We sell floor vehicles from a catalogue to small factories and warehouses, and they keep asking for the same thing: a stand-on tow tractor that also runs its route alone. They have nobody free to haul carts all day, but now and then someone has to step on and drive. It tows 1.5 t on level concrete at 1.25 m/s or more on the straight, takes short, dry 5% ramps, and carries a 100 kg driver. Figure on an eight-hour shift, moving about half the time, from a 24 V battery. That battery must charge from our 80 A chargers, and one person must be able to swap it without a hoist. Dry halls only, so IP20 will do.

Keep it under 1 m wide, 1.8 m long and 2.3 m high, for doors and lifts, and under 950 kg. The step up should be 110 mm at most. A driver without a trailer must be able to turn round in a 3.2 m aisle. The carts exist already: drawbar eye with a 40 mm hole, 100 mm outside, 30 mm thick, its middle 200 mm above the floor. In automatic it has to couple and uncouple with nobody there, even if the eye sits 40 mm high or low, or 30 mm to one side. It must find its way without tracks in the floor, and stop for people as ISO 3691-4 asks.

We expect 200 a year. To sell at about €45,000, parts and labour need to stay near €25,000, so be careful with tooling and with expensive sensors. How it's made and who supplies it is up to you.

**Design reasoning**

**What the train asks for**

1. **Pull.** Truck, driver and load come to 835 + 100 + 1,500 = 2,435 kg. With 2% rolling resistance the level takes 2,435 × 9.81 × 0.02 = 478 N. A 5% ramp takes 2,435 × 9.81 × 0.07 = 1,672 N. The truck's 835 kg is an estimate, to be weighed.

2. **Weight where it grips.** A light tractor only spins its wheel. The floor is therefore a 30 mm steel plate, 850 × 746 mm, or about 149 kg low down. I estimate 4,200 N on the drive wheel, so the ramp needs a friction of at least 1,672 / 4,200 = 0.40. The trailer's pull, 1,030 N at 200 mm, takes 204 N off the wheel and makes that 0.42; the truck's own shift of weight on the slope has yet to be worked out. Dry concrete may give enough; a damp floor may not.

**One wheel that pulls and steers**

3. **Layout.** Two driven wheels could steer by their speed difference, but need two traction motors, brakes and controllers. One steered drive wheel needs one set and a 200 W steering motor, which suits the cost aim. It sits in the nose, 1,010 mm ahead of the rear axle, and turns ±90° for the narrow aisle.

4. **Upright motor.** A motor lying beside the wheel, 205 mm long with a 48 mm brake, would sweep at least 290 mm from the steering axis. The castors swing in to 215 mm. An upright motor on the axis lets the gear case and wheel turn within about 155 mm. Its 152 mm flange passes the 160 mm bore of the slewing bearing, so the motor lifts out from above.

5. **Traction.** Spur gears 17:58 and bevel gears 9:58 give 22:1. The 5.5 N m motor delivers 5.5 × 22 × 0.95 = 115 N m, or 1,000 N at the 230 mm tyre. The peak is 330 N m, or 2,870 N. The ramp lies between the two, so it must be short. At 2,590 rpm the truck runs at 1.42 m/s. The 16 N m brake gives 352 N m at the wheel; holding the train on 5% takes 137 N m.

6. **Wheel shaft.** At the inner bearing it is 35 mm thick, 52 mm from the tyre's middle. Bending is √(4,200² + 2,870²) × 52 / 4,209 = 63 MPa and torsion 330,000 / 8,418 = 39 MPa. A sideways skid, with 2,870 N at the tyre's 115 mm radius, bends it by (4,200 × 52 + 2,870 × 115) / 4,209 = 130 MPa. Fatigue at the bearing's shoulder and the crown wheel's keyway has to be worked out before release.

7. **Steering.** Turning the wheel at rest takes roughly 0.7 × 4,200 N × 19 mm = 56 N m. The 0.64 N m servo gives 115 N m through 200:1, at 90°/s. A machined 20 mm drive plate holds bearing and gearhead at their 180 mm gear centres, because a welded shelf would not stay true enough.

8. **Sprung castors.** Halfway along the platform, the support line from drive wheel to rear wheel lies only 258 mm from the middle, and a driver can step on outside it. Castors steady the nose. Rigid ones would lift the drive wheel out of a dip. These add 19 N/mm each, so a 10 mm dip costs the drive wheel about 340 N.

**A driver between battery and trailer**

9. **Low platform.** It lies between battery box and rear axle, 420 mm long, with its mat 91 mm above the floor. The 5 mm tread plate spans at most 225 mm between rails. The driver's weight on a 100 mm strip gives 132 MPa. The mat is a safety switch. The tiller steers by its encoder, without a shaft to the wheel.

10. **Battery.** Half a shift at 478 N and 1.42 m/s, at 80% efficiency, averages 424 W; electronics bring it to about 560 W. A 24 V, 212 Ah lithium iron phosphate pack holds 5,088 Wh, or 9.1 h. Lead-acid would weigh about 160 kg. This one weighs 90 kg and slides out sideways on polyethylene strips with about 90 × 9.81 × 0.25 = 220 N. It comes out 90 mm above the floor, so the truck needs a trolley of that height that latches to the sill and holds two batteries side by side, the spent and the fresh one. Its wheels, latch and end stops have to be worked out.

**Coupling with nobody there**

11. **Lead-in.** Flared lips open 66 mm above and below the eye's middle; an eye 40 mm off reaches 55 mm. Two 45° wings centre the eye and stop it 4 mm past the pin's axis. An eye 30 mm aside meets a wing's end 24 mm off its own middle, so it is pushed inward. The 25 mm pin has 7.5 mm of room in the 40 mm hole, so it drops in.

12. **A pin that can't crush.** An actuator that pushed the pin shut could press a finger with 750 N. Here it only lifts; a spring closes the pin with 20 to 38 N, and the pin's weight adds about 13 N. A bolt then lies 2.5 mm over the pin's head. With the eye at its lowest, the peak pull bends the pin by 2,900 × 51 / 1,523 = 97 MPa.

**Seeing the hall, and people**

13. **Mast.** A navigation scanner on the hood would look into the 1,410 mm back panel. On the ladder its window starts 1,970 mm up. A 300 N hand pull on the ladder's arch loads the upper pair of ladder joints with about 750 N.

14. **Four obstacle scanners.** One looks forward from the bumper, one rearward under the hitch. These two would miss someone who steps up to the truck's side in a bend. So one more hangs over each rear wheel, within the truck's width, and looks along the flank. The battery box hides a strip of at most 40 mm from it, less than a leg. Automatic steering is held to ±40°. Past 2° the flank fields count, past 5° the truck slows to 0.3 m/s, and past 15° its horn is on. The longest stop is from 1.42 m/s at 5°, down a 5% ramp with 2,335 kg. Grip gives 0.40 × 4,200 = 1,680 N and rolling 458 N, while the slope takes 1,145 N; that leaves 0.43 m/s². With 0.3 s to react, the truck runs on for 2.8 m, and its nose closes in on someone beside it by at most 2.8 × sin 5° × 1,360 / 1,010 = 0.33 m. The flank fields reach 0.4 m, so routes need that much room beside the truck in bends. At two inputs for each scanner the safety controller needs 25, and it has 32. The price of the flank scanners has yet to be worked out.

15. **Moving cables.** Three phase cables, two encoder leads and the brake lead hang in a loop between a clamp and the motor's glands, free to twist. Rear cables run in the 8 mm gap under the tread plate.

**Making 200 a year**

- Chassis, hitch, ladder and bumper: mostly laser- or plasma-cut S235, folded and welded, with drilling jigs but no press tools. Hitch jaws and guide are bored in line after welding.
- Gear case: sand-cast iron, because one pattern saves milling a closed room from solid.
- Hood: vacuum-formed ABS, 4.4 mm, with draft. An injection mould this large would not pay back.
- Shafts, hubs and sleeves: turned steel. Gears: hobbed; the spur pair is also case-hardened.
- Bought: motors, brake, bevel pair, bearings, castors, actuator, battery, scanners and controllers.

**Assembly and service**

1. Weld and paint the chassis; fit rear wheels, castors and electrical plate.
2. Build the drive unit on the bench, raise it under the shelf, then fit both motors from above.
3. Fit tiller, control tray and battery.
4. Fit tow pin with its actuator and lock, rear and flank scanners, platform, cushion and ladder, then bumper, hood, side panels and lid.

Two screws and two plugs free the hood. A drive-wheel change needs the nose hoisted, as the skirt has no hatch; two hardwood blocks must carry it before anyone reaches under. They are to come with the truck, together with chocks for the rear wheels, which have no brake. The blocks are 150 mm square and 180 mm high, sawn to the slope of the floor plate, and stand under its front edge. The skirt's front edge is then 245 mm up, and the 230 mm wheel rolls out below it.

**Check against the brief**

- 1.5 t on the level: met, 1,000 N continuous against 478 N.
- 1.25 m/s on the straight: met, 1.42 m/s.
- 5% dry ramp: motor and brake suffice; grip to be worked out with the shift of weight, then tested. On a damp floor the wheel may slip.
- 100 kg driver: met, 132 MPa in the tread plate, which yields at 235 MPa.
- Eight hours on 24 V: 9.1 h at the estimated draw; to be tested.
- 80 A charger: met, about 2.7 h for a full charge.
- Battery swap by one person: not met yet, as it needs the trolley. Sliding takes about 220 N, once the battery's leads, both side panels and four screws are off; to be tested with the trolley.
- IP20: to be tested.
- Size: met, 899 × 1,584 × 2,056 mm over screws and hitch, within 1,000 × 1,800 × 2,300 mm.
- Under 950 kg: met at the estimated 835 kg.
- Step of 110 mm: met, 91 mm.
- 3.2 m aisle: met by hand, 2.8 m circle. In automatic the circle is 4.1 m.
- Drawbar eye and its offsets: met on geometry; sliding in to be tested with real carts.
- Trackless navigation: to be tested.
- ISO 3691-4: to be tested, with carts in tow too. In a bend the flank fields reach 0.4 m, against the 0.33 m at most that the nose closes in while the truck stops. Carts cut in further behind it, where no flank field looks; their sweep has to be worked out from the buyer's cart sizes.
- €25,000: not costed; parts and labour must be priced before release. One traction drive, cut sheet and the formed hood serve it; the flank scanners count against it.
- 200 a year: the processes suit it.

**Open points**

The model below still lacks:

- Battery trolley: no release without it.
- Hardwood blocks and wheel chocks: needed before the first wheel change.

design.py (build123d, millimetres) builds the pieces and their assembly, and ends with product, the parts list, where each made piece names the folder of its shop programs. Its other words: bodies: what moves as one, the first standing still; joins: how the copies of a body hold; joints: a tree, each at 0 in the pose drawn; stops: copies that meet at the end of a range; loops: pins that close a linkage; couples: gears, screws, belts and cables; followers: pushed along until they touch; rolls: how it runs on the floor; springs: their two ends; cables: drawn only; order: each copy with the way it comes from, and how far; show: about six seconds of the product at work; along: threaded on before the wire is fixed; carries: the load of its use; yearly: how many are made in a year; spec: the ratings, loads, sizes and flows of such a product; drives: what moves each axis; tools: tool points with their payload; unit: two parts of one bought reducer or screw. Part 1 of 6:

FILE: design.py
"""Autonomous stand-on tow tractor, 1.5 t, with a steered drive wheel, a manual tiller and an automatic tow pin.

x runs across, y rearward from the battery box's front wall, z up."""

import math
from functools import cache

from build123d import *


X, Y, Z = Vector(1, 0, 0), Vector(0, 1, 0), Vector(0, 0, 1)
UP = (Align.CENTER, Align.CENTER, Align.MIN)
SIDES = (1, -1)


def ring_of(radius, angles, x=0, y=0):
    return [(x + radius * math.cos(math.radians(a)), y + radius * math.sin(math.radians(a))) for a in angles]


def grid_of(across, along, x=0, y=0):
    return [(x + i * across / 2, y + j * along / 2) for i in SIDES for j in SIDES]


# Threads: pitch, clearance hole, counterbore across and deep
PITCH = {3: 0.5, 4: 0.7, 5: 0.8, 6: 1, 8: 1.25, 10: 1.5}
CLEAR = {3: 3.4, 4: 4.5, 5: 5.5, 6: 6.6, 8: 9, 10: 11}
SINK = {6: (11, 6.5), 8: (15, 9), 10: (17.5, 11)}
COUNTERSINK = {6: 13.5}
SLIP, PRESS, SEAT_PRESS, BOND = 0.02, 0.015, 0.02, 0.04  # play of what slides in; interference of an inner ring, and of an outer ring or pin; primer under a tread

# Chassis
HALF, FRAME_T = 440, 15
INNER = HALF - FRAME_T
CLEARANCE, SILL_Z, DECK_Z = 40, 87, 820
FRAME_FRONT, FRAME_R, SKIRT_END = -152, 130, -195
FLOOR_T, FLOOR_END = 30, 746
FLOOR_Z = CLEARANCE + FLOOR_T
BULKHEAD_T, BULKHEAD_Z = 20, 805
BOX_L, KNEE_T, KNEE_Z = 312, 10, 815
NOSE_Y, NOSE_R, CORNER_R, SKIRT_T, SKIRT_FLAT = -385, 930, 30, 8, 12
SKIRT_PORT, SKIRT_PORT_D = (-200, 85), 20
PORT_D, POWER_PORT, SIGNAL_PORT, DATA_PORT = 60, (290, 745), (-103, 745), (-230, 745)
PORTS = (POWER_PORT, SIGNAL_PORT, DATA_PORT)
HOIST_D, HOIST_AT = 30, (358, 770)  # the nose is hoisted here to change the drive wheel
GROMMET_WALL, GROMMET_LIP = 3, 2
DUCT_W, DUCT_Z = 36, 91  # cable ways under the platform
FAN_AT, FAN, FAN_T, FAN_HOLES, FAN_PORT, FAN_GUARD_T = (0, 734), 80, 25, 71.5, 76, 2
LEDGE_Z, LEDGE_W, LEDGE_T = 600, 24, 10
RAIL_XS, RAIL_W, RAIL_T, RAIL_HOLES = (-380, -125, 125, 380), 30, 8, 340
TREAD_T, MAT_T, TREAD_GAP = 5, 8, 2
TREAD_Y = (BOX_L + KNEE_T + FLOOR_END) / 2
TREAD_W, TREAD_L = 2 * (INNER - TREAD_GAP), FLOOR_END - BOX_L - KNEE_T - 2 * TREAD_GAP
TREAD_HOLES = [(x, s * RAIL_HOLES / 2) for x in RAIL_XS for s in SIDES]

# Rear axle
AXLE_Y, REAR_D, REAR_W, REAR_X, REAR_HUB_D = 820, 130, 80, 360, 100
AXLE_Z = REAR_D / 2
HOUSING_Z, HOUSING_END, HOUSING_T = 157, 935, 5
HOUSING_LINE = [(HOUSING_END, 45), (HOUSING_END, 115), (893, HOUSING_Z), (785, HOUSING_Z), (FLOOR_END, 120), (FLOOR_END, 55)]
EAR = [(885, CLEARANCE), (897, 55), (897, 125), (868, HOUSING_Z), *HOUSING_LINE[3:5]]
RIB_T, WHEEL_RIB_X, HITCH_RIB_X = 15, 315, 60  # their outer faces
AXLE_D, AXLE_HEAD_D, SLEEVE_D = 20, 25, 27
WASHER_D, WASHER_T, WHEEL_WASHER_T = 38, 4, 8  # shaft end washers; the thick one bridges the 30 mm bore of the wheel bearing
B6204, B6205 = (20, 47, 14), (25, 52, 15)  # bore, outside, width to DIN 625

# Back panel, posts and cushion
PANEL_Y, PANEL_T, PANEL_HALF, WING, WING_Z, WING_R = 830, 4, 277, (305, 772), 1095, 45
PANEL_NECK, PANEL_SHOULDER_Z, PANEL_TOP, PANEL_R = 266, 1235, (205, 1410), 35
SIGHT_Z, SIGHT_W, SIGHT_H = 265, 20, 130
HEEL_X, HEEL_W, HEEL_T, HEEL_FOOT, HEEL_TOP = 175, 186, 3, 790, 252
POST_W, POST_D, POST_WALL, POST_Z = 60, 40, 3, 1340
POST_Y = PANEL_Y + POST_D / 2
RISER_D, HITCH_RISER_X, POST_PORT_Z = 28, 26, 1180
CUSHION_LOW, CUSHION_HIGH, CUSHION_RS, CUSHION_T, CUSHION_EDGE, CUSHION_DRAFT = (258, 958), (175, 1312), (95, 42), 92, 18, 3
FLUTES, FLUTE_PITCH, FLUTE_W, FLUTE_L, FLUTE_DEEP, FLUTE_Z = 5, 56, 15, 228, 16, 1133
BOARD_T, BOARD_IN, BOARD_HOLES = 6, 14, grid_of(220, 220, 0, FLUTE_Z)

# Ladder and navigation scanner
LADDER_X, LADDER_DEEP, UPRIGHT_T, LADDER_LOW, LADDER_HIGH = 266, 60, 10, 895, 1725
LADDER_PLAY = 3  # to the back panel, and from each upright to its blocks
LADDER_FRONT = PANEL_Y + LADDER_PLAY
LADDER_Y = LADDER_FRONT + LADDER_DEEP / 2
BLOCK_W, BLOCK_T, BLOCK_H, BLOCK_ZS, BLOCK_HOLES = 42, 15, 80, (945, 1300), 44
LADDER_LUG_W, LADDER_LUG_T, LADDER_HOLE_D = 38, 8, 10.5  # the lugs lie on the blocks; their wide holes take up the scatter of both weldments
POST_X = LADDER_X - LADDER_PLAY - BLOCK_W - POST_W / 2
BLOCK_X = POST_X + (POST_W + BLOCK_W) / 2
DUCT_XS = (-POST_X, 0, POST_X)
POST_RIB_XS = [POST_X + s * (POST_W - 5) / 2 for s in SIDES]  # under the posts' side walls
RIB_XS = [WHEEL_RIB_X - RIB_T / 2, *POST_RIB_XS, HITCH_RIB_X - RIB_T / 2]
LADDER_HOLES = [(0, s * BLOCK_HOLES / 2) for s in SIDES]
ARCH_T, ARCH_FOOT, ARCH_KNEE, ARCH_HALF, ARCH_Z, GUSSET_T = 6, 1585, 1628, 138, 1822, 6
ARCH_SLANT = math.atan((LADDER_X - ARCH_HALF) / (ARCH_Z - ARCH_KNEE))
RUNG_D, RUNG_WALL, RUNG_ZS = 30, 2, (1472, 1738)
UPPER_RUNG_HALF = LADDER_X - (RUNG_ZS[1] - ARCH_KNEE) * math.tan(ARCH_SLANT) - ARCH_T / math.cos(ARCH_SLANT)
NAV_Y, NAV_W, NAV_L, NAV_BODY, NAV_H = 876, 115, 120, 136, 222
NAV_ROUND, NAV_DECK, NAV_BACK, NAV_DISPLAY, NAV_DISPLAY_Z = 44, 8, 8, (60, 42), 72  # its round front, the covers on its top and back, and its display
NAV_PLATE_T, LEVEL_GAP = 8, 4
NAV_Z = ARCH_Z + LEVEL_GAP + NAV_PLATE_T
LEVEL_HOLES, NAV_HOLES = [(-42, 0), (42, 0), (0, -32)], grid_of(70, 80)
M12, M12_L, M12_GRIP, PLUG_ELBOW, PLUG_OUTLET = 12, 10, 8, 25, 28  # circular connectors to IEC 61076-2-113: thread, its length and how far the nut grips; the angled plug
NAV_SOCKET_Z, MAST_SOCKET, MAST_SOCKET_T, MAST_SOCKET_HOLES = 24, (46, 24), 3, [(-16, 0), (16, 0)]  # the scanner's lead is plugged at both ends: on its back, and on the post
JACK_HOLES = [(-30, 5), (30, 5), (-13, -32)]  # a set screw pushes beside each screw that pulls, and the two level the scanner

# Bumper and obstacle scanner
BUMPER_Y, BUMPER_END, BUMPER_R, BUMPER_H, BUMPER_T = -540, -55, 185, 108, 5
BUMPER_HOLES = [(y, z) for y in (-167, -84) for z in (55, 130)]
PAN_Z, PAN_T, PAN_GAP = 50, 4, 3
GUARD_W, GUARD_TOP, GUARD_DEEP, GUARD_T = 120, 245, 28, 3
GUARD_ROOF, GUARD_CHEEK, GUARD_CHEEK_ZS = 50, 100, (100, 170)  # roof and cheeks reach forward over and under the beam
GUARD_Y = NOSE_Y - PAN_GAP - 2
EYE_Z, EYE_W, EYE_BASE, EYE_H, EYE_HOLES = 138, 60, 40, 86, [(-22, 20), (22, 20)]
FLANK_EYE_X, FLANK_GAP, FLANK_T = 380, 5, 4  # a scanner for each flank hangs upside down over the rear wheel, within the truck's width
FLANK_EYE_Z = HOUSING_Z + EYE_H + FLANK_GAP
FLANK_PORT_Z = FLANK_EYE_Z - EYE_HOLES[0][1]  # its lead comes straight across from the back post

# Hood
HOOD_Z, HOOD_WALL, HOOD_DRAFT, HOOD_NARROWER, HOOD_LEAN, HOOD_SLOPE, HOOD_EDGE = 316, 4.4, 1.2, 3, 6, 10, 12
HOOD_GAP, HOOD_PAST = 1.5, 20  # to its neighbours; formed past the trim line
HOOD_TOP = Plane((0, 0, DECK_Z - 4), X, Z.rotate(Axis.X, HOOD_SLOPE))
GROOVE_Z, GROOVE_END, GROOVE_RUN = 384, -180, 20  # its ends run out at this angle
GROOVE = [(2, 18), (8, 16.7), (13, 14), (27, 4), (32, 1.3), (38, 0)]  # from its middle: height, depth
SHIELD, SHIELD_FLANK = [(GROOVE_Z, 80, -390), (850, 125, -327)], 14  # height, half width and floor of the sunk shield
BOSS_R, BOSS_H, BOSS_DROP, BOSS_SLANT, BOSS_EDGE, BOSS_FOOT, BOSS_DRAFT = 122, 75, 2, 12, 14, 6, 1.2
VENTS, VENT_Z, VENT_PITCH, VENT_W = (152, 110, 68, 26), 555, 30, 8
HOOD_SLOT_R, DECK_PLATE_R, DECK_PLATE_T, DECK_PLATE_END = 62, 90, 2, -12
TAB_W, TAB_L, TAB_T, TAB_Z = 24, 36, 5, 330
ANGLE_X, ANGLE_W, ANGLE_LEG, ANGLE_DROP, ANGLE_T, ANGLE_HOLE_Z, ANGLE_HOLE_D = 165, 50, 64, 92, 6, 775, 7  # brackets bonded into the hood
HOOD_SOCKET_Z, HOOD_SOCKET_D, HOOD_SOCKET_PORT, HOOD_PLUG_L = 735, 18, 30, 46  # each carries a socket of the hood's wiring, which is plugged from the battery box
HOOD_STAY_AT, HOOD_STAY_W, HOOD_STAY_T, HOOD_STAY_PAD = (391, 440), 16, 12, (-246, -160)  # stays bonded into its flanks hold its lower half
HOOD_PEG_D, HOOD_PEG_L, HOOD_PEG_STUD = 8, 30, 10  # their pegs only slide into the bulkhead, so that two screws under the lid free the hood
SWITCH_AT, SWITCH_PANEL, SWITCH_WINDOW, SWITCH_HOLES, SWITCH_T = (-295, -56), (220, 84), (150, 52), grid_of(196, 50), 2
STOP_X, KEY_X, BUTTON_HOLE = -10, -56, 22.3  # 22 mm panel hole to IEC 60947-5-1
LAMP_AT, LAMP_D, LAMP_TIERS = (320, -48), 50, (960, 1000, 1053, 1093)
LAMP_HOLES, LAMP_PORT = ring_of(25, (30, 150, 270)), 14

# Battery box
SIDE_T, SIDE_FLANGE, SIDE_SCREW, SIDE_PEG, PEG_SLOT = 2, 42, (410, 760), (410, 100), 10.6  # a panel drops over three pegs, and a screw holds one flange to its wall
SIDE_PLAY, SIDE_DROP = 2.5, 22  # between the other flange and its wall; how far it drops
EYELET, EYELET_D, NOTCH_W, NOTCH_Z = (91, 782), 34, 36, 737
LID_T, LID_FLANGE, LID_PLAY, LID_OPEN = 2, 30, 1.5, 90
HINGE_XS, HINGE_W, HINGE_LEAF, HINGE_T, KNUCKLE_R, HINGE_HOLES = (250, -250), 60, 30, 4, 6, (36, 19)  # the lid swings up toward the platform on two torque hinges
HINGE_Y, HINGE_Z = BOX_L + KNEE_T + LID_T + KNUCKLE_R, DECK_Z - LID_FLANGE - KNUCKLE_R
LID_HOLES, WALL_HOLES = ([(x + s * HINGE_HOLES[0] / 2, HINGE_Z + up * HINGE_HOLES[1]) for x in HINGE_XS for s in SIDES] for up in SIDES)
SCREEN_AT, SCREEN, SCREEN_CUT, SCREEN_HOLES = (-296, 154), (214, 156), (180, 138), grid_of(200, 110)
BATTERY, BATTERY_FOOT, BATTERY_SCREW_X, SKID_Y, SKID_W, SKID_H = (640, 250, 400), 6, 342, 80, 30, 15  # on its rails it slides out over the near sill, onto a trolley
STRIP_T, STRIP_HOLES, BATTERY_SLEEVE_D = 5, [(375, 0), (405, 0)], 16  # polyethylene on the rails; the battery's screws clamp steel sleeves
BATTERY_Z = FLOOR_Z + SKID_H + STRIP_T
FENCE_HALF, FENCE_T, FENCE_PLAY, FENCE_LEAD, FENCE_STOP, FENCE_NOTCH = 390, 10, 1.5, (60, 12), 46, 22  # guides and end stop of the battery
FENCE_Z = BATTERY_Z + BATTERY_FOOT + 1
BATTERY_HOLES = grid_of(2 * BATTERY_SCREW_X, 2 * SKID_Y)
SOCKET_AT, SOCKET_D, SOCKET_L, SOCKET_HOLES, SOCKET_BAR_H, SOCKET_BAR_T = (384, 765), 30, 50, [(-28, 0), (28, 0)], 46, 6  # charging socket, behind the near notch
TRAY_X, TRAY_L, TRAY_T, TRAY_HOLES = -115, 550, 6, grid_of(500, BOX_L - LEDGE_W - 4)
TRAY_PORT = (0, 264)
PCB_AT, PCB, PCB_T, PCB_HOLES, PCB_LIFT = (160, -10), (120, 90), 1.6, grid_of(110, 80), 8
PLUGS = {"supply": (-42, -37), "encoder": (-25, -37), "tiller": (-4, -37), "horn": (15, -37), "light": (35, -37), "relay": (-39, 37), "computer": (-16, 37), "fan": (6, 37), "tow pin": (31, 37)}  # on the IO board
PLATE_Z, PLATE, PLATE_T, PLATE_HOLES = 545, (760, 290), 8, [(x, s * 128) for x in (-200, 0, 130) for s in SIDES]
# Bought boxes: middle on their plate, length, width, height, screw size
FOOT_T, FOOT_L = 4, 14
TRACTION_BOX = ((275, -60), 170, 140, 70, 6)
CONTACTOR_BOX = ((325, 85), 64, 70, 70, 5)
FUSE_BOX = ((205, 85), 96, 50, 70, 5)
STEERING_FUSE_BOX = ((85, -104), 60, 26, 30, 5)
STEERING_BOX = ((-295, -65), 130, 75, 40, 5)
CONVERTER_BOX = ((-295, 70), 130, 90, 36, 5)
HORN_BOX = ((-130, 60), 70, 70, 34, 5)
BRIDGE_BOX = ((-135, -12), 90, 60, 22, 5)
PRECHARGE_BOX = ((96, 85), 56, 40, 30, 5)
CLAMP_BOX = ((0, 35), 124, 24, 60, 5)
CLAMP_HIGH, CLAMP_HOLES = 48, [(9, 26), (9, 0), (9, -26), (5, 42), (5, -54), (5, -42)]  # cable and place: U, V, W, encoder, brake, the encoder's safe channel
COMPUTER_BOX = ((-140, 0), 200, 140, 60, 5)
SAFETY_BOX = ((36, 0), 90, 100, 112, 5)
RELAY_BOX = ((215, 107), 60, 26, 50, 5)
PLATE_BOXES = (TRACTION_BOX, CONTACTOR_BOX, FUSE_BOX, STEERING_FUSE_BOX, STEERING_BOX, CONVERTER_BOX, HORN_BOX, BRIDGE_BOX, PRECHARGE_BOX, CLAMP_BOX)
TRAY_BOXES = (COMPUTER_BOX, SAFETY_BOX, RELAY_BOX)

# Drive unit, about the steering axis
STEER_Y, STEER_RANGE, TOWING_RANGE = -190, 90, 40  # the safety controller keeps to the smaller range in automatic mode, and with a trailer
TYRE_D, TYRE_W, TYRE_BORE = 230, 75, 170
WHEEL_Z = TYRE_D / 2
SPUR_M, MOTOR_TEETH, WHEEL_TEETH = 2, 17, 58
BEVEL_M, BEVEL_TEETH, CROWN_TEETH, BEVEL_FACE, BEVEL_SHIFT = 2.5, 9, 58, 20, 0.42
RING_M, RING_TEETH, PINION_TEETH, GEARHEAD_RATIO, BACKLASH = 2.5, 120, 24, 40, 0.15
OFFSET = SPUR_M * (MOTOR_TEETH + WHEEL_TEETH) / 2  # of the bevel pinion from the steering axis
STEERER_X = -RING_M * (RING_TEETH + PINION_TEETH) / 2
# stations along the wheel shaft, from the tyre's middle
WEB_X, FLANGE_X, LAND_X, CASE_X, CONE_X, BOSS_X, CROWN_X, CROWN_END, COVER_X, CUP_X, COVER_END = 8, 22, 36, 42, 52, 76, 78, 104, 108, 112, 150
T30207, T30206 = (35, 72, 18.25, 17, 15), (30, 62, 17.25, 16, 14)  # bore, outside, width, cone, cup to ISO 355
SPIGOT_D, FLANGE_D, LAND_D, HUB_RECESS = 40, 100, 45, 146
CROWN_SEAT, CROWN_PRESS, CROWN_KEY_L = 32, 0.04, 22  # shrunk on, H7/s6, and keyed
CROWN_KEY_X = (CROWN_X + CROWN_END - 1) / 2
MESH_SHIM = 0.5  # one shim each sets the depth of pinion and crown wheel
WHEEL_HOLES = ring_of(38, range(0, 360, 72))
CASE_R, CASE_ROOM_R, CASE_BOSS_R, CASE_NECK, CASE_TOP, CASE_DRAFT = 92, 76, 46, 88, 125, 1.5
COVER_SEAT, COVER_SPIGOT, COVER_T, COVER_BOSS, CAP_T, SEAL_T = 156, 5, 10, 80, 7, 8
COVER_HOLES, OIL_PORTS, PLUG_PITCH = ring_of(85, [22.5 + 45 * k for k in range(8)]), ring_of(58, (180, 112.5, 0)), 1  # drain, level and breather
CORD, CORD_GROOVE = 1.5, 2.1  # the cover's O-ring lies in a corner groove, squeezed by 18%
NECK_SEAT, NECK_BORE, DOWEL_D = 82, 41, 8
SHIELD_BORE, SHIELD_T = 30, 0.5  # a washer under the pinion's roller bearing keeps its grease in
NECK_HOLES, NECK_DOWELS, NECK_SINK = grid_of(34, 152, OFFSET), [(OFFSET, s * 55) for s in SIDES], (21, 13)
COVER_THREAD, NECK_THREAD, RING_THREAD, DOWEL_DEEP = 14, 22, 18, 12
TRAY_Z = WHEEL_Z + CASE_TOP
GEAR_TRAY_D, GEAR_TRAY_H, GEAR_TRAY_FLOOR, WHEEL_ROOM, PINION_ROOM = 286, 53, 16, 124, 56
RING_Z = TRAY_Z + GEAR_TRAY_H
RING_HOLES, RING_DOWELS = ring_of(125, (60, 110, 155, 205, 250, 300)), ring_of(125, (85, 275))
RING_FACE, RING_SEAT, RING_SEAT_D, RING_SPIGOT, MOTOR_SEAT = 25, 28, 222, 5, 15
SPUR_HUB, SPUR_FACE, MOTOR_PINION_Z, MOTOR_PINION_FACE, PINION_HUB = 19, 20, 261, 22, 6
MOTOR_D, MOTOR_H, MOTOR_SPIGOT, MOTOR_SHAFT = 128, 205, 95, 15
MOTOR_FLANGE, MOTOR_FLANGE_T, MOTOR_HOLES = 152, 12, ring_of(70, range(45, 360, 90))  # screwed down from above, so that the motor lifts out of the truck
MOTOR_Z = RING_Z + MOTOR_SEAT
TERMINAL_W, TERMINAL_FRONT, TERMINAL_ZS, GLAND_H = 84, -112, (125, 190), 20  # the motor's terminal box
PHASE_GLANDS, SIGNAL_GLANDS = [(x, -98) for x in (26, 0, -26)], [(x, -76) for x in (30, -30, -14)]  # in the order of the clamp's holes
BRAKE_D, BRAKE_H, BRAKE_BORE, BRAKE_HOLES = 128, 48.4, 20, ring_of(56, (60, 180, 300))
ENCODER_D, ENCODER_H, ENCODER_SHAFT, ENCODER_HUB, ENCODER_HOLES = 58, 34, 15, 24, ring_of(34, (90, 270))  # its hub, as long as it is wide, is keyed to the motor's shaft
RELEASE_SCREWS = ring_of(46, (30, 210))  # screwed down, they lift the brake, and a dead truck can be towed
KEYS = {14: (5, 5, 2.3), 15: (5, 5, 2.3), 20: (6, 6, 2.8), 32: (10, 8, 3.3)}  # by shaft: width, height, depth in the hub, to DIN 6885
KEY_L = 20
SLEW_BORE, SLEW_D, SLEW_TRACK, SLEW_H, SLEW_STEP = 160, 295, 228, 35, 2
SLEW_Z = RING_Z + RING_SEAT
SLEW_INNER_HOLES, SLEW_OUTER_HOLES = ring_of(92, range(-90, 270, 30)), ring_of(135, range(15, 360, 30))
DRIVE_PLATE_T, SLEW_RECESS, SLEW_PLAY = 20, 4, 0.05  # a machined plate locates slewing bearing and gearhead, and is bolted under the welded shelf
DRIVE_PLATE_Z = SLEW_Z + SLEW_STEP + SLEW_H - SLEW_RECESS
SHELF_WELD_ROOM = 13  # behind the plate, for the fillet under the shelf
DRIVE_PLATE_BACK = -STEER_Y - BULKHEAD_T - SHELF_WELD_ROOM
DRIVE_PLATE_EDGE = [(215, DRIVE_PLATE_BACK), (215, -115), (130, -155), (-130, -155), (-232, -110), (-232, DRIVE_PLATE_BACK)]  # it passes between the castor brackets
STOP_BORE, STOP_THROAT, STOP_EDGE = 121, 84, 13
SHELF_Z, SHELF_T = DRIVE_PLATE_Z + DRIVE_PLATE_T, 15
SHELF_EDGE, SHELF_BAY, SHELF_BAY_R = [(INNER, -150), (330, -265), (130, -345)], (-185, 150, 150), 40  # the bay's two sides and its back
SHELF_NOTCH = 90  # round the flanges of gearhead and ring encoder
SHELF_HOLES = [(x, y) for x in (180, -210) for y in (110, 68, -68)]
SHELF_PORT, SHELF_PORT_D = (-320, -205), 30
STOP_SLEEVE_D, STOP_SLEEVE_L = 17, 36
GEARHEAD_NOSE, GEARHEAD_FLANGE, GEARHEAD_T, GEARHEAD_H, GEARHEAD_SHAFT, GEARHEAD_HOLES = 60, 76, 10, 85, 20, grid_of(60, 60)
SERVO_W, SERVO_H, SERVO_T, SERVO_SPIGOT, SERVO_SHAFT, SERVO_HOLES = 60, 115, 7, 50, 14, ring_of(35, range(0, 360, 90))  # 60 mm servo flange
RING_ENCODER_X, RING_ENCODER_NOSE, RING_ENCODER_D, RING_ENCODER_H = -STEERER_X, 36, 50, 56  # across from the gearhead, it reads the ring gear by a pinion of its own
RING_ENCODER_FLANGE, RING_ENCODER_T, RING_ENCODER_HOLES, ENCODER_PINION_FACE = 58, 6, grid_of(46, 46), 22
ENCODER_PINION_DROP = RING_Z + (RING_FACE - ENCODER_PINION_FACE) / 2 - SHELF_Z

# Castors
CASTOR_AT, CASTOR_D, CASTOR_W, CASTOR_H, CASTOR_TRAIL = (315, -130), 115, 55, 175, 38
CASTOR_PLATE, CASTOR_PLATE_T, CASTOR_HOLES = (135, 110), 10, grid_of(105, 80)
# The wheel rises 25 on a trailing arm, from 255 N at 19 N/mm; a shim comes out for each 4 that the drive tyre wears. So the weight stays on the drive wheel.
SHIM_T, SHIMS, SWING_L, SWING_R, SWING_X, SWING_T, SWING_RANGE, CASTOR_PIN = 4, 3, 120, 12, 31, 6, 12, 14
CASTOR_SPRING_D, CASTOR_SPRING_WIRE, CASTOR_SPRING_COILS, CASTOR_SPRING_FREE, CASTOR_SPRING_L, CASTOR_SPRING_ARM = 40, 8, 6, 98, 94, 36
FORK_TOP, FORK_T = -20, 6
BRACKET_T, BRACKET_X, BRACKET_FRONT = 10, 240, -192
BRACKET_Z = CASTOR_H + SHIMS * SHIM_T

# Tiller
MOUNT_T, MOUNT_HALF, MOUNT_DROP = 15, 75, 85
COLUMN_Z, COLUMN_D, COLUMN_H, COLUMN_FLANGE, COLUMN_FLANGE_T = BULKHEAD_Z, 64, 130, 116, 14
COLUMN_HOLES, SENSOR_HOLES, LOW_BEARING = ring_of(46, range(45, 360, 90)), [(-42, 0), (42, 0)], 5
SHAFT_BORE, SHAFT_TAIL, TAIL_D, SHAFT_NECK, DISC_T, SENSOR_H, SENSOR_HUB_D = 14, 46, 20, 1, 12, 22, 30
TAIL_FLAT, TAIL_FLAT_L, HUB_SCREW_L = 8.8, 30, 6  # from the axis; the encoder's hub has the same flat, and its set screw bears there
LINING, WAVE, WAVE_T, WAVES, WAVE_GAP = (42, 51.5, 2), (43, 51), 0.6, 4, 3  # a wave spring between two friction washers brakes the turn with 1.6 N m
TOP_BEARING = COLUMN_H + SHAFT_NECK - 2 * LINING[2] - WAVE_GAP  # its upper face
LEVER_Z, LEVER_T, LEVER_W, LEVER_L, LEVER_HUB, LEVER_SEAT, LEVER_FLATS = -13.5, 12, 16, 34, 46, 24.5, 21.5  # ends the tiller's turn
PIVOT_Z, TILT, PITCH_RANGE, TURN_RANGE = 990, 19, 35, 90  # fully lowered, the grips still pass over the stack light
CHEEK_H = PIVOT_Z - COLUMN_Z - COLUMN_H - SHAFT_NECK - DISC_T
CHEEK_X, CHEEK_T, CHEEK_R, PIVOT_D, BUSH_D = 25.5, 8, 17, 12, 16
ARM_W, ARM_T, ARM_FRONT, ARM_REAR, ARM_L, ARM_TAIL, ARM_BACK_Z, ARM_BACK_T = 60, 4, -26, 32, 170, 33, 26, 3
NECK_L, HEAD_HOLES = 22, [(-11, 159), (11, 159)]
GAS_LOW, GAS_HIGH, GAS_PIN = (23, -12), 135, 6
CAM_R, CAM_START, CAM_END, CAM_GAP = 40, 14, 42, 1  # a lobe on the cheek, in degrees behind the upright arm: there it lies 6 from the pitch switch, whose range is 2
PITCH_SWITCH, PITCH_SWITCH_AT, PITCH_SWITCH_SLOT = (8, 40), (0, CAM_R + CAM_GAP), 7  # its gap is set in two slots
PITCH_SWITCH_ZS = [PITCH_SWITCH_AT[1] + z for z in (14, 34)]
ARM_PLACE = Pos(0, STEER_Y, PIVOT_Z) * Rot(-TILT, 0, 0)
HEAD_ROWS = [(ARM_L, 60, -26, 35, 8), (205, 66, -29, 32, 16), (270, 68, -35, 33, 18), (325, 72, -38, 40, 20), (358, 66, -30, 36, 20), (374, 48, -14, 24, 16)]  # along, wide, front, rear, corner
GRIP_Z, LOOP_D = 318, 28
LOOP_PATH = [(20, -7, GRIP_Z), (75, -4, 315), (136, 18, 297), (161, 35, 261), (144, 33, 220), (88, 14, 196), (18, 0, 192)]
WING_ROWS = [(190, 120, -4, 14), (212, 190, 0, 28), (240, 170, 3, 40), (286, 60, 3, 28)]  # along, wide, front, rear

# Hitch, for a drawbar eye 40 x 100 at a height of 200
HITCH_Y, HITCH_W, HITCH_T, HITCH_TOP, PIN_Y, DRAW_Z = 870, 140, 15, 866, 955, 200
HITCH_FACE = HITCH_Y + HITCH_T
JAW_GAP, JAW_T, JAW_HALF, JAW_FLAT, JAW_HOLE = 56, 10, 110, 35, 26
LIP_ANGLE, LIP_RISE, LIP_HALF = 35, 38, 80  # the lips lead in an eye that stands 45 high or low
VEE_ANGLE, VEE_OFF, VEE_START, VEE_L, VEE_T = 45, 53, 20, 48, 8  # two wings centre an eye from 35 aside and stop it under the pin; they end ahead of it, so that a 40 mm drawbar swings past 90 degrees
PIN_D, PIN_PLAY, PIN_TIP, PIN_NOSE, PIN_LIFT = 25, 0.06, 150, 10, 80
GUIDE_Z, GUIDE_D, GUIDE_BUSH, PIN_FLOAT = DRAW_Z + JAW_GAP / 2 + JAW_T, 45, (28, 40), 3  # the actuator's end switch stops the pin's head short of the guide
GUIDE_H = 2 * GUIDE_BUSH[1]
PIN_SEAT = GUIDE_Z + GUIDE_H + PIN_FLOAT
ROD_D, ROD_TAIL, ROD_PIN, ROD_PIN_L, ACTUATOR_SHUT, ACTUATOR_EYE = 20, 10, 6, 30, 185, 6.4
# The rod lifts the pin by a cross pin in a slot; only a spring closes it, with 20 to 38 N, and a hand can lift it against that spring.
PIN_SPRING_D, PIN_SPRING_WIRE, PIN_SPRING_COILS, PIN_SPRING_FREE, PIN_SPRING_L = 18, 1.25, 24, 210, 120
PIN_HEAD_D, PIN_BORE, PIN_FLOOR, PIN_SLOT, HANDLE_Z, HANDLE_L, HANDLE_THREAD = 32, 20.5, 20, 6.5, 10, 63, 16
PIN_EYE = PIN_FLOOR + PIN_SPRING_L + ROD_TAIL
PIN_HEAD_H = PIN_EYE + 13
ACTUATOR_Z = PIN_SEAT + PIN_EYE + ACTUATOR_SHUT + PIN_LIFT
LUG_T, LUG_W, LUG_FOOT, LUG_SCREW_X = 15, 37, 20, 36
# A sprung bolt lies over the pin's head and locks it down; its solenoid draws it only at rest, and its knob without power.
LOCK_D, LOCK_TIP, LOCK_STROKE, LOCK_GAP, LOCK_NOSE, LOCK_BODY, LOCK_L, LOCK_HOLES = 10, ROD_D / 2 + 1, 8, 2.5, 16, 32, 38, [(-26, 0), (26, 0)]
LOCK_X, LOCK_Z, LOCK_PLATE_T, LOCK_PLATE_H, LOCK_PLATE_END = 28, PIN_SEAT + PIN_HEAD_H + LOCK_GAP + LOCK_D / 2, 8, 76, 25
LOCK_TAIL, KNOB_STUD, LOCK_PORT = LOCK_L + 2, 8, (LOCK_X + 20, LOCK_Z)
HITCH_PORT, HITCH_PORT_D = (-38, ACTUATOR_Z - 90), 20
EYE_SENSOR, PIN_SENSOR = (18, 35, PIN_Y - 63, DRAW_Z), (12, 80, PIN_Y - PIN_HEAD_D / 2 - 2, PIN_SEAT + 9)  # fine thread, length, y of its face, height
STAY_X, STAY_T, STAY_H = 55, 8, 188
SHROUD_Z, SHROUD_TOP, SHROUD_DEEP, SHROUD_T, SHROUD_SCREW_ZS, SHROUD_SLOT = 245, 760, 120, 2, (300, 700), 12
FINGER_GAP = 26  # over the lifted handle, in its slot; ISO 13854 asks 25
REAR_STOP_Z, REAR_STOP_BOX = 826, ((0, 0), 68, 68, 53, 6)
REAR_EYE_Z, REAR_PLATE, REAR_PLATE_T, REAR_PLATE_HOLES, REAR_PORT = 46, (170, 44), 4, [(-75, 0), (75, 0)], (58, 16)  # the rear scanner looks out under the lower jaw
REAR_PLATE_Z = REAR_EYE_Z + EYE_HOLES[0][1] + 4
SKID_HALF, SKID_END, SKID_T, SKID_ZS, SKID_FOOT = 100, 1040, 6, (45, 100), 46  # a bow round the scanner, under its beam, meets a low drawbar; the gap up to the lip is less than an eye is thick
SKID_HOLES = [(s * 130, z) for s in SIDES for z in (58, 87)]


# ---------------------------------------------------------------- features


def holes(d, points):
    """Round holes in the sketch that is being drawn."""
    with Locations(*points):
        Circle(d / 2, mode=Mode.SUBTRACT)


def moved(points, by):
    return [(x + by[0], y + by[1]) for x, y in points]


def both_sides(points):
    """Half of an outline, then its mirror image on the way back."""
    return [*points, *[(-x, y) for x, y in points[::-1]]]


def spot(at, way=Z):
    """A place whose z points along way."""
    return Plane(Vector(at), z_dir=way).location


def beside(points, t):
    """The line that runs t to the left of the one through points."""
    line = [Vector(p) for p in points]
    lefts = [Z.cross(b - a).normalized() for a, b in zip(line, line[1:])]
    return [p + (m + n) * (t / (1 + m.dot(n))) for p, m, n in zip(line, lefts[:1] + lefts, lefts + lefts[-1:])]


def folded(points, t, radius):
    """The section of a folded sheet; its metal lies left of the line through points."""
    line, other = [Vector(p) for p in points], beside(points, t)
    with BuildSketch() as section:
        Polygon(*line, *other[::-1], align=None)
        for before, corner, after, across in zip(line, line[1:], line[2:], other[1:]):
            outer, inner = (corner, across) if (corner - before).cross(after - corner).Z > 0 else (across, corner)
            fillet(section.vertices().sort_by_distance(outer)[0], radius + t)
            fillet(section.vertices().sort_by_distance(inner)[0], radius)
    return section.sketch


def half_section(rows):
    """Corners (radius, z) of a turned piece from rows (diameter, z) or (diameter, z, chamfer)."""
    corners, out = [Vector(row[0] / 2, row[1]) for row in rows], []
    for k, (corner, row) in enumerate(zip(corners, rows)):
        neighbours = (corners[k - 1], corners[(k + 1) % len(rows)])
        out += [corner + (n - corner).normalized() * row[2] for n in neighbours] if len(row) > 2 else [corner]
    return [(p.X, p.Y) for p in out]


def turn(rows, mode=Mode.ADD):
    """Revolves such rows about z, in the part that is being built."""
    with BuildSketch(Plane.XZ) as section:
        Polygon(*half_section(rows), align=None)
    revolve(section.sketch, Axis.Z, mode=mode)


def drill_point(d):
    return d / 2 / math.tan(math.radians(59))


@cache
def blind_hole(d, depth, pilot, beyond):
    """A hole down from z = 0, drilled on past its thread or reamed length."""
    with BuildPart() as hole:
        turn([(0, 0), (0, -depth - beyond - drill_point(pilot)), (pilot, -depth - beyond), (pilot, -depth), (d, -depth), (d, 0)])
    return hole.part


def tapped(d, depth, places):
    """Blind tapped holes in the part that is being built."""
    tool = blind_hole(d, depth, round(d - PITCH[d] + 0.01, 1), 3 * PITCH[d])
    with Locations(*places):
        add(tool, mode=Mode.SUBTRACT)


def reamed(d, depth, places):
    tool = blind_hole(d, depth, round(d - 0.2, 1), 1)
    with Locations(*places):
        add(tool, mode=Mode.SUBTRACT)


def flats(across, low, high):
    """Cuts a hexagon on the shaft that is being built."""
    with BuildSketch(Plane.XY.offset(low)) as waste:
        Circle(across)
        RegularPolygon(across / 2, 6, major_radius=False, mode=Mode.SUBTRACT)
    extrude(waste.sketch, amount=high - low, mode=Mode.SUBTRACT)


def keyway(shaft, low, high):
    """A hub's keyway, toward +x."""
    width, _, deep = KEYS[shaft]
    with Locations((0, 0, low)):
        Box(shaft / 2 + deep, width, high - low, align=(Align.MIN, Align.CENTER, Align.MIN), mode=Mode.SUBTRACT)


def key_place(shaft, z):
    """Where a parallel key lies in a shaft along z."""
    _, height, deep = KEYS[shaft]
    return Plane((shaft / 2 + deep - 0.3 - height, 0, z), Z, X).location


def flank(m, teeth, radii, shift=0):
    """Points (radius, half angle) on a 20 degree involute tooth."""
    pitch, pressure = m * teeth / 2, math.radians(20)
    base, involute = pitch * math.cos(pressure), lambda a: math.tan(a) - a
    half = (m * (math.pi / 2 + 2 * shift * math.tan(pressure)) - BACKLASH) / (2 * pitch) + involute(pressure)
    return [(r, half - involute(math.acos(min(base / r, 1)))) for r in radii]


def spur_outline(m, teeth):
    pitch = m * teeth / 2
    root, foot, tip = pitch - 1.25 * m, max(pitch * math.cos(math.radians(20)), pitch - 1.25 * m), pitch + m
    points = flank(m, teeth, (root, foot, (2 * foot + tip) / 3, tip))
    polar = lambda r, a: (r * math.cos(a), r * math.sin(a))
    edges = []
    for k in range(teeth):
        middle, step = 2 * math.pi * k / teeth, 2 * math.pi / teeth
        rising, falling = ([polar(r, middle + s * a) for r, a in points] for s in (-1, 1))
        for side in (rising, falling):
            edges += [Edge.make_three_point_arc(*side[1:])] + ([Edge.make_line(*side[:2])] if foot > root else [])
        edges += [Edge.make_three_point_arc(rising[-1], polar(tip, middle), falling[-1]), Edge.make_three_point_arc(falling[0], polar(root, middle + step / 2), polar(root, middle + step - points[0][1]))]
    return Face(Wire(edges))


def bevel_teeth(teeth, mate, shift, phase):
    """Straight bevel teeth about z, apex at the origin, and the ends (diameter, z) of their root cone. Spiral teeth"""
    cone, reach = math.atan(teeth / mate), BEVEL_M * math.hypot(teeth, mate) / 2
    virtual, tip, root = teeth / math.cos(cone), BEVEL_M * (0.85 + shift), BEVEL_M * (shift - 1.1)
    along, out, pitch = Vector(math.sin(cone), 0, math.cos(cone)), Vector(math.cos(cone), 0, -math.sin(cone)), BEVEL_M * virtual / 2
    points = flank(BEVEL_M, virtual, [pitch + h for h in (root - 0.6, max(root + 0.9, 0), tip)], shift)
    ends = []
    for f in (1, 1 - BEVEL_FACE / reach):
        a, b = ([(along * reach + out * (r * math.cos(t) - pitch) + Y * (s * r * math.sin(t))) * f for r, t in points] for s in SIDES)
        ends.append(Wire([Edge.make_three_point_arc(*a), Edge.make_line(a[-1], b[-1]), Edge.make_three_point_arc(*b[::-1]), Edge.make_line(b[0], a[0])]))
    tooth = Solid.make_loft(ends, ruled=True)
    rim = [(along * reach + out * root) * f for f in (1 - (BEVEL_FACE + 1) / reach, 1 + 1 / reach)]
    return [tooth.rotate(Axis.Z, 360 * (k + phase) / teeth) for k in range(teeth)], [(2 * p.X, p.Z) for p in rim]


def box_holes(box, placed=True):
    """The screw holes in a bought box's two feet."""
    at, length, width, _, _ = box
    x, y = (length + FOOT_L) / 2, width / 2 - 12
    return moved(grid_of(2 * x, 2 * y) if width > 100 else [(x, 0), (-x, 0)], at if placed else (0, 0))


# ---------------------------------------------------------------- welded chassis


def make_side_frame():
    with BuildPart() as frame:
        with BuildSketch(Plane.YZ) as outline:
            Polygon((SKIRT_END, CLEARANCE), *EAR, (FLOOR_END, SILL_Z), (0, SILL_Z), (0, DECK_Z), (FRAME_FRONT, DECK_Z), (FRAME_FRONT, HOOD_Z - 1), (SKIRT_END, HOOD_Z - 1), align=None)
            fillet(outline.vertices().sort_by_distance((FRAME_FRONT, DECK_Z))[0], FRAME_R)
            holes(8, BUMPER_HOLES)
            holes(AXLE_HEAD_D, [(AXLE_Y, AXLE_Z)])
        extrude(amount=FRAME_T)
    return frame.part


def make_floor_plate():
    with BuildPart() as floor:
        with BuildSketch():
            Rectangle(2 * INNER, FLOOR_END, align=(Align.CENTER, Align.MIN))
        extrude(amount=FLOOR_T)
    return floor.part


def make_battery_rail():
    with BuildPart() as rail:
        with BuildSketch():
            Rectangle(2 * INNER, SKID_W)
            holes(10, [(s * BATTERY_SCREW_X, 0) for s in SIDES])
            holes(6, STRIP_HOLES)
        extrude(amount=SKID_H)
    return rail.part


def make_slide_strip():
    """Screwed down at one end, so that it can grow with the warmth."""
    with BuildPart() as strip:
        with BuildSketch():
            Rectangle(2 * INNER - 6, SKID_W)
            holes(BATTERY_SLEEVE_D + 4, [(s * BATTERY_SCREW_X, 0) for s in SIDES])
        extrude(amount=-STRIP_T)
        with Locations(*STRIP_HOLES):
            CounterSinkHole(CLEAR[6] / 2, COUNTERSINK[6] / 2 + 0.5, counter_sink_angle=90)
    return strip.part


def make_battery_fence():
    """Its back lies on y = 0. It leads the battery in from the near side, and stops it over its screw holes."""
    wide, end = (BOX_L - BATTERY[1]) / 2 - FENCE_PLAY, -BATTERY[0] / 2
    with BuildPart() as fence:
        with BuildSketch():
            Polygon((-FENCE_HALF, 0), (FENCE_HALF, 0), (FENCE_HALF, wide - FENCE_LEAD[1]), (FENCE_HALF - FENCE_LEAD[0], wide), (end, wide), (end, FENCE_STOP), (-FENCE_HALF, FENCE_STOP), align=None)
            with Locations(*[(x, 0) for x in DUCT_XS]):  # the cables to the rear pass here
                RectangleRounded(DUCT_W, 2 * FENCE_NOTCH, 5, mode=Mode.SUBTRACT)
        extrude(amount=FENCE_T / 2, both=True)
    return fence.part


def make_socket_bar():
    with BuildPart() as bar:
        with BuildSketch():
            Rectangle(BOX_L, SOCKET_BAR_H)
            holes(SOCKET_D + 1, [(0, 0)])
            holes(5, SOCKET_HOLES)
        extrude(amount=SOCKET_BAR_T)
    return bar.part


def make_bulkhead():
    with BuildPart() as bulkhead:
        with BuildSketch(Plane.XZ):
            Polygon(*both_sides([(INNER, CLEARANCE), (INNER, BULKHEAD_Z)]), align=None)
            holes(PORT_D, PORTS)
            holes(FAN_PORT, [FAN_AT])
            holes(6, both_sides([SIDE_SCREW, SIDE_PEG]))
            holes(ANGLE_HOLE_D, both_sides([(ANGLE_X, ANGLE_HOLE_Z)]))
            holes(CLEAR[HOOD_PEG_D], both_sides([HOOD_STAY_AT]))
            holes(HOOD_SOCKET_PORT, both_sides([(ANGLE_X, HOOD_SOCKET_Z)]))
            holes(HOIST_D, both_sides([HOIST_AT]))
            holes(8, moved(PLATE_HOLES, (0, PLATE_Z)))
        extrude(amount=BULKHEAD_T)
        tapped(4, 10, [spot((x, 0, z), Y) for x, z in grid_of(FAN_HOLES, FAN_HOLES, *FAN_AT)])
    return bulkhead.part


def make_knee_wall():
    with BuildPart() as wall:
        with BuildSketch(Plane.XZ):
            Polygon(*both_sides([(INNER, FLOOR_Z), (INNER, KNEE_Z)]), align=None)
            with Locations(*[(x, FLOOR_Z) for x in DUCT_XS]):
                RectangleRounded(DUCT_W, 2 * (DUCT_Z - FLOOR_Z), 5, mode=Mode.SUBTRACT)
            with Locations(*[(x, KNEE_Z) for x in HINGE_XS]):  # for the heads of the lid's screws
                RectangleRounded(HINGE_W - 6, 2 * (KNEE_Z - DECK_Z + LID_FLANGE - 4), 5, mode=Mode.SUBTRACT)
            holes(6, both_sides([SIDE_SCREW, SIDE_PEG]))
            holes(5, WALL_HOLES)
        extrude(amount=KNEE_T)
    return wall.part


def skirt_line(inset):
    """The skirt from above, from the nose to one end: ends of the wide arc, the flat, the corner's middle and end, the leg."""
    sweep = math.asin((HALF - CORNER_R) / math.hypot(NOSE_R - CORNER_R, SKIRT_FLAT)) - math.atan(SKIRT_FLAT / (NOSE_R - CORNER_R))
    out = lambda t: Vector(math.sin(t), -math.cos(t))
    start = Vector(0, NOSE_Y + NOSE_R) + out(sweep) * (NOSE_R - inset)
    centre = start + Z.cross(out(sweep)) * SKIRT_FLAT - out(sweep) * (CORNER_R - inset)
    return [start, *(centre + out(t) * (CORNER_R - inset) for t in (sweep, (sweep + math.pi / 2) / 2, math.pi / 2)), Vector(HALF - inset, SKIRT_END)]


def skirt_plan(inset):
    near = skirt_line(inset)
    far = [Vector(-p.X, p.Y) for p in near]
    with BuildSketch() as plan:
        with BuildLine():
            ThreePointArc(far[0], (0, NOSE_Y + inset), near[0])
            for side in (near, far):
                Line(*side[:2])
                ThreePointArc(*side[1:4])
            Polyline(near[3], near[4], far[4], far[3])
        make_face()
    return plan.sketch


SKIRT_PORT_WAY = Vector(SKIRT_PORT[0], -math.sqrt(NOSE_R**2 - SKIRT_PORT[0] ** 2)) / NOSE_R
SKIRT_PORT_AT = Vector(0, NOSE_Y + NOSE_R, SKIRT_PORT[1]) + SKIRT_PORT_WAY * NOSE_R


def make_skirt():
    with BuildPart() as skirt:
        with BuildSketch(Plane.XY.offset(CLEARANCE)):
            add(skirt_plan(0))
            add(skirt_plan(SKIRT_T), mode=Mode.SUBTRACT)
        extrude(amount=HOOD_Z - 1 - CLEARANCE, dir=Z)
        with Locations(spot(SKIRT_PORT_AT, SKIRT_PORT_WAY)):
            Cylinder(SKIRT_PORT_D / 2, 4 * SKIRT_T, mode=Mode.SUBTRACT)
    return skirt.part


def make_drive_shelf():
    far, near, back = SHELF_BAY
    with BuildPart() as shelf:
        with BuildSketch():
            Polygon(*both_sides(moved([*SHELF_EDGE[::-1], (INNER, -BULKHEAD_T)], (0, -STEER_Y))), align=None)
            with Locations((far, back)):
                RectangleRounded(near - far, 3 * back, SHELF_BAY_R, align=(Align.MIN, Align.MAX), mode=Mode.SUBTRACT)
            with Locations((STEERER_X, 0), (RING_ENCODER_X, 0)):
                RectangleRounded(SHELF_NOTCH, SHELF_NOTCH, 10, mode=Mode.SUBTRACT)
            holes(CLEAR[10], SHELF_HOLES)
            holes(SHELF_PORT_D, moved([SHELF_PORT], (0, -STEER_Y)))
        extrude(amount=SHELF_T)
    return shelf.part


def drive_plate_blank(stock):
    """The plate as it is cut, with stock in the bores of gearhead and ring encoder."""
    with BuildSketch() as opening:  # its two straight edges stop the steering
        Circle(STOP_BORE)
        with Locations((0, STOP_EDGE)):
            Rectangle(3 * STOP_BORE, STOP_BORE, align=(Align.CENTER, Align.MIN), mode=Mode.SUBTRACT)
        Circle(STOP_THROAT)
    with BuildPart() as plate:
        with BuildSketch():
            Polygon(*DRIVE_PLATE_EDGE[::-1], align=None)
            add(opening.sketch, mode=Mode.SUBTRACT)
            holes(CLEAR[10], SLEW_OUTER_HOLES)
            holes(10, SHELF_HOLES)
            holes(GEARHEAD_NOSE + SLIP - 2 * stock, [(STEERER_X, 0)])
            holes(6, moved(GEARHEAD_HOLES, (STEERER_X, 0)))
            holes(RING_ENCODER_NOSE + SLIP - 2 * stock, [(RING_ENCODER_X, 0)])
            holes(5, moved(RING_ENCODER_HOLES, (RING_ENCODER_X, 0)))
        extrude(amount=DRIVE_PLATE_T)
    return plate.part


def make_drive_plate():
    with BuildPart() as plate:
        add(drive_plate_blank(0))
        turn([(0, 0), (SLEW_D + SLEW_PLAY, 0), (SLEW_D + SLEW_PLAY, SLEW_RECESS), (0, SLEW_RECESS)], Mode.SUBTRACT)
    return plate.part


def make_castor_bracket():
    with BuildPart() as bracket:
        with BuildSketch():
            Polygon(*moved([(BRACKET_X, BRACKET_FRONT), (INNER, BRACKET_FRONT), (INNER, -BULKHEAD_T), (BRACKET_X, -BULKHEAD_T)], (-CASTOR_AT[0], -CASTOR_AT[1])), align=None)
            holes(8, CASTOR_HOLES)
        extrude(amount=BRACKET_T / 2, both=True)
    return bracket.part


def make_gusset():
    """Braces the castor brackets and the tiller mount on the bulkhead."""
    reach = -BRACKET_FRONT - BULKHEAD_T - 10
    with BuildPart() as gusset:
        with BuildSketch(Plane.YZ):
            Polygon((0, 0), (0, MOUNT_DROP), (-12, MOUNT_DROP), (-reach, 12), (-reach, 0), align=None)
        extrude(amount=BRACKET_T / 2, both=True)
    return gusset.part

def make_tiller_mount():
    with BuildPart() as mount:
        with BuildSketch() as outline:
            Polygon(*both_sides([(MOUNT_HALF, -MOUNT_HALF), (MOUNT_HALF, -STEER_Y - BULKHEAD_T)]), align=None)
            fillet(outline.vertices().group_by(Axis.Y)[0], 40)
            with BuildSketch(mode=Mode.SUBTRACT):  # the stop lever swings in this half round
                Circle(LEVER_L + 2)
                with Locations((0, LEVER_W / 2 + 0.1)):
                    Rectangle(3 * LEVER_L, LEVER_L, align=(Align.CENTER, Align.MIN), mode=Mode.SUBTRACT)
                Circle(LEVER_HUB / 2 + 1.5)
            holes(8, COLUMN_HOLES)
        extrude(amount=-MOUNT_T)
        tapped(4, 8, [spot((x, y, -MOUNT_T), -Z) for x, y in SENSOR_HOLES])
    return mount.part


def make_hood_tab():
    """Guides the hood's flank, which lies on z = 0."""
    with BuildPart() as tab:
        with BuildSketch() as outline:
            Rectangle(TAB_W, TAB_L)
            fillet(outline.vertices().group_by(Axis.Y)[0], 6)
        extrude(amount=-TAB_T)
    return tab.part


def make_hood_bracket():
    slope = Vector(-1, 0).rotate(Axis.Z, HOOD_SLOPE)
    corner = Vector(-BULKHEAD_T, HOOD_TOP.origin.Z + (BULKHEAD_T * slope.Y - HOOD_WALL) / -slope.X)
    with BuildPart() as bracket:
        extrude(Plane.YZ * folded([corner - Y * ANGLE_DROP, corner, corner + slope * ANGLE_LEG], ANGLE_T, ANGLE_T), amount=ANGLE_W / 2, both=True)
        for d, z in ((6, ANGLE_HOLE_Z), (HOOD_SOCKET_D, HOOD_SOCKET_Z)):
            with Locations(spot((0, -BULKHEAD_T, z), Y)):
                Cylinder(d / 2, 3 * ANGLE_T, mode=Mode.SUBTRACT)
    return bracket.part


def make_hood_stay():
    """The near one; the far one is turned over. It reaches from the hood's flank, past the side frame, to the bulkhead."""
    (x, z), (front, rear) = HOOD_STAY_AT, HOOD_STAY_PAD
    end, lean = hood_plan(HOOD_WALL).vertices().sort_by(Axis.X)[-1], (z - GROOVE_Z - GROOVE[-1][0]) * math.tan(math.radians(HOOD_LEAN))
    on_flank = lambda y: (end.X + (y - lean - end.Y) * math.tan(math.radians(HOOD_DRAFT)), y)
    inner, outer = x - HOOD_STAY_W / 2, x + HOOD_STAY_W / 2
    with BuildPart() as stay:
        with BuildSketch():
            Polygon((inner, -BULKHEAD_T), (inner, rear), (on_flank(front)[0] - 6, front), on_flank(front), on_flank(rear), (outer + 15, rear), (outer, rear + 15), (outer, -BULKHEAD_T), align=None)
        extrude(amount=HOOD_STAY_T / 2, both=True)
        tapped(6, 14, [spot((x, -BULKHEAD_T, 0), Y)])
    return stay.part


def make_tray_ledge():
    with BuildPart() as ledge:
        with BuildSketch():
            Rectangle(TRAY_L, LEDGE_W, align=(Align.CENTER, Align.MIN))
            holes(6, [(x, BOX_L / 2 + y) for x, y in TRAY_HOLES if y < 0])
        extrude(amount=-LEDGE_T)
    return ledge.part


def make_tread_rail():
    with BuildPart() as rail:
        with BuildSketch():
            Rectangle(RAIL_W, TREAD_L - 30)
            holes(6, [(0, s * RAIL_HOLES / 2) for s in SIDES])
        extrude(amount=RAIL_T)
    return rail.part


def make_axle_housing():
    with BuildPart() as housing:
        extrude(Plane.YZ * folded(HOUSING_LINE, HOUSING_T, 6), amount=INNER, both=True)
        with BuildSketch(Plane.XZ.offset(-FLOOR_END)):
            with Locations(*[(x, HOUSING_LINE[-1][1]) for x in DUCT_XS]):
                RectangleRounded(DUCT_W, 2 * (DUCT_Z - HOUSING_LINE[-1][1]), 5)
        extrude(amount=-HOUSING_T, mode=Mode.SUBTRACT)
        with BuildSketch(Plane.XY.offset(HOUSING_Z)):
            with Locations((POST_X, POST_Y), (-POST_X, POST_Y), (HITCH_RISER_X, POST_Y)):
                Circle(RISER_D / 2)
        extrude(amount=-HOUSING_T, mode=Mode.SUBTRACT)
        with BuildSketch(Plane.XZ.offset(-HOUSING_END)):  # for the rear scanner's plate, skid, screw heads and cable
            with Locations(*SKID_HOLES):
                Circle(4)
            with Locations(*moved(REAR_PLATE_HOLES, (0, REAR_PLATE_Z))):
                Circle(2.5)
            with Locations((0, REAR_EYE_Z + EYE_HOLES[0][1])):
                SlotOverall(*REAR_PORT)
        extrude(amount=HOUSING_T, mode=Mode.SUBTRACT)
    return housing.part


def make_axle_rib():
    inside = beside(HOUSING_LINE, HOUSING_T)
    with BuildPart() as rib:
        with BuildSketch(Plane.YZ) as outline:
            Polygon(Vector(FLOOR_END, CLEARANCE), Vector(inside[0].X - 5, CLEARANCE), *inside, Vector(HOUSING_LINE[-1]), align=None)
            fillet([outline.vertices().sort_by_distance(p)[0] for p in inside[1:-1]], 12)
            holes(AXLE_D, [(AXLE_Y, AXLE_Z)])
        extrude(amount=RIB_T / 2, both=True)
    return rib.part


def make_back_panel():
    with BuildPart() as panel:
        extrude(Plane.XY.offset(HOUSING_Z) * folded(both_sides([WING, (PANEL_HALF, PANEL_Y)]), PANEL_T, 5), amount=PANEL_TOP[1] - HOUSING_Z, dir=Z)
        with BuildSketch(Plane.XZ) as outline:
            Polygon(*both_sides([(HALF, 0), (HALF, WING_Z), (PANEL_NECK, WING_Z), (PANEL_NECK, PANEL_SHOULDER_Z), PANEL_TOP]), align=None)
            fillet(outline.vertices().group_by(Axis.Y)[-1] + outline.vertices().group_by(Axis.Y)[-2], PANEL_R)
            with Locations((0, SIGHT_Z)):
                SlotOverall(SIGHT_H, SIGHT_W, rotation=90, mode=Mode.SUBTRACT)
            holes(CLEAR[6], BOARD_HOLES)
        extrude(amount=-HOUSING_END, mode=Mode.INTERSECT)
        fillet([panel.edges().sort_by(lambda e: (e.center() - Vector(s * WING[0], WING[1], WING_Z)).length)[0] for s in SIDES], WING_R)
    return panel.part


HEEL_RUN, HEEL_RISE = PANEL_Y - PANEL_T - HEEL_FOOT, HEEL_TOP - HOUSING_Z


def make_heel_plate():
    with BuildPart() as plate:
        with BuildSketch():
            Rectangle(HEEL_W, math.hypot(HEEL_RUN, HEEL_RISE), align=(Align.CENTER, Align.MIN))
        extrude(amount=HEEL_T)
    return plate.part
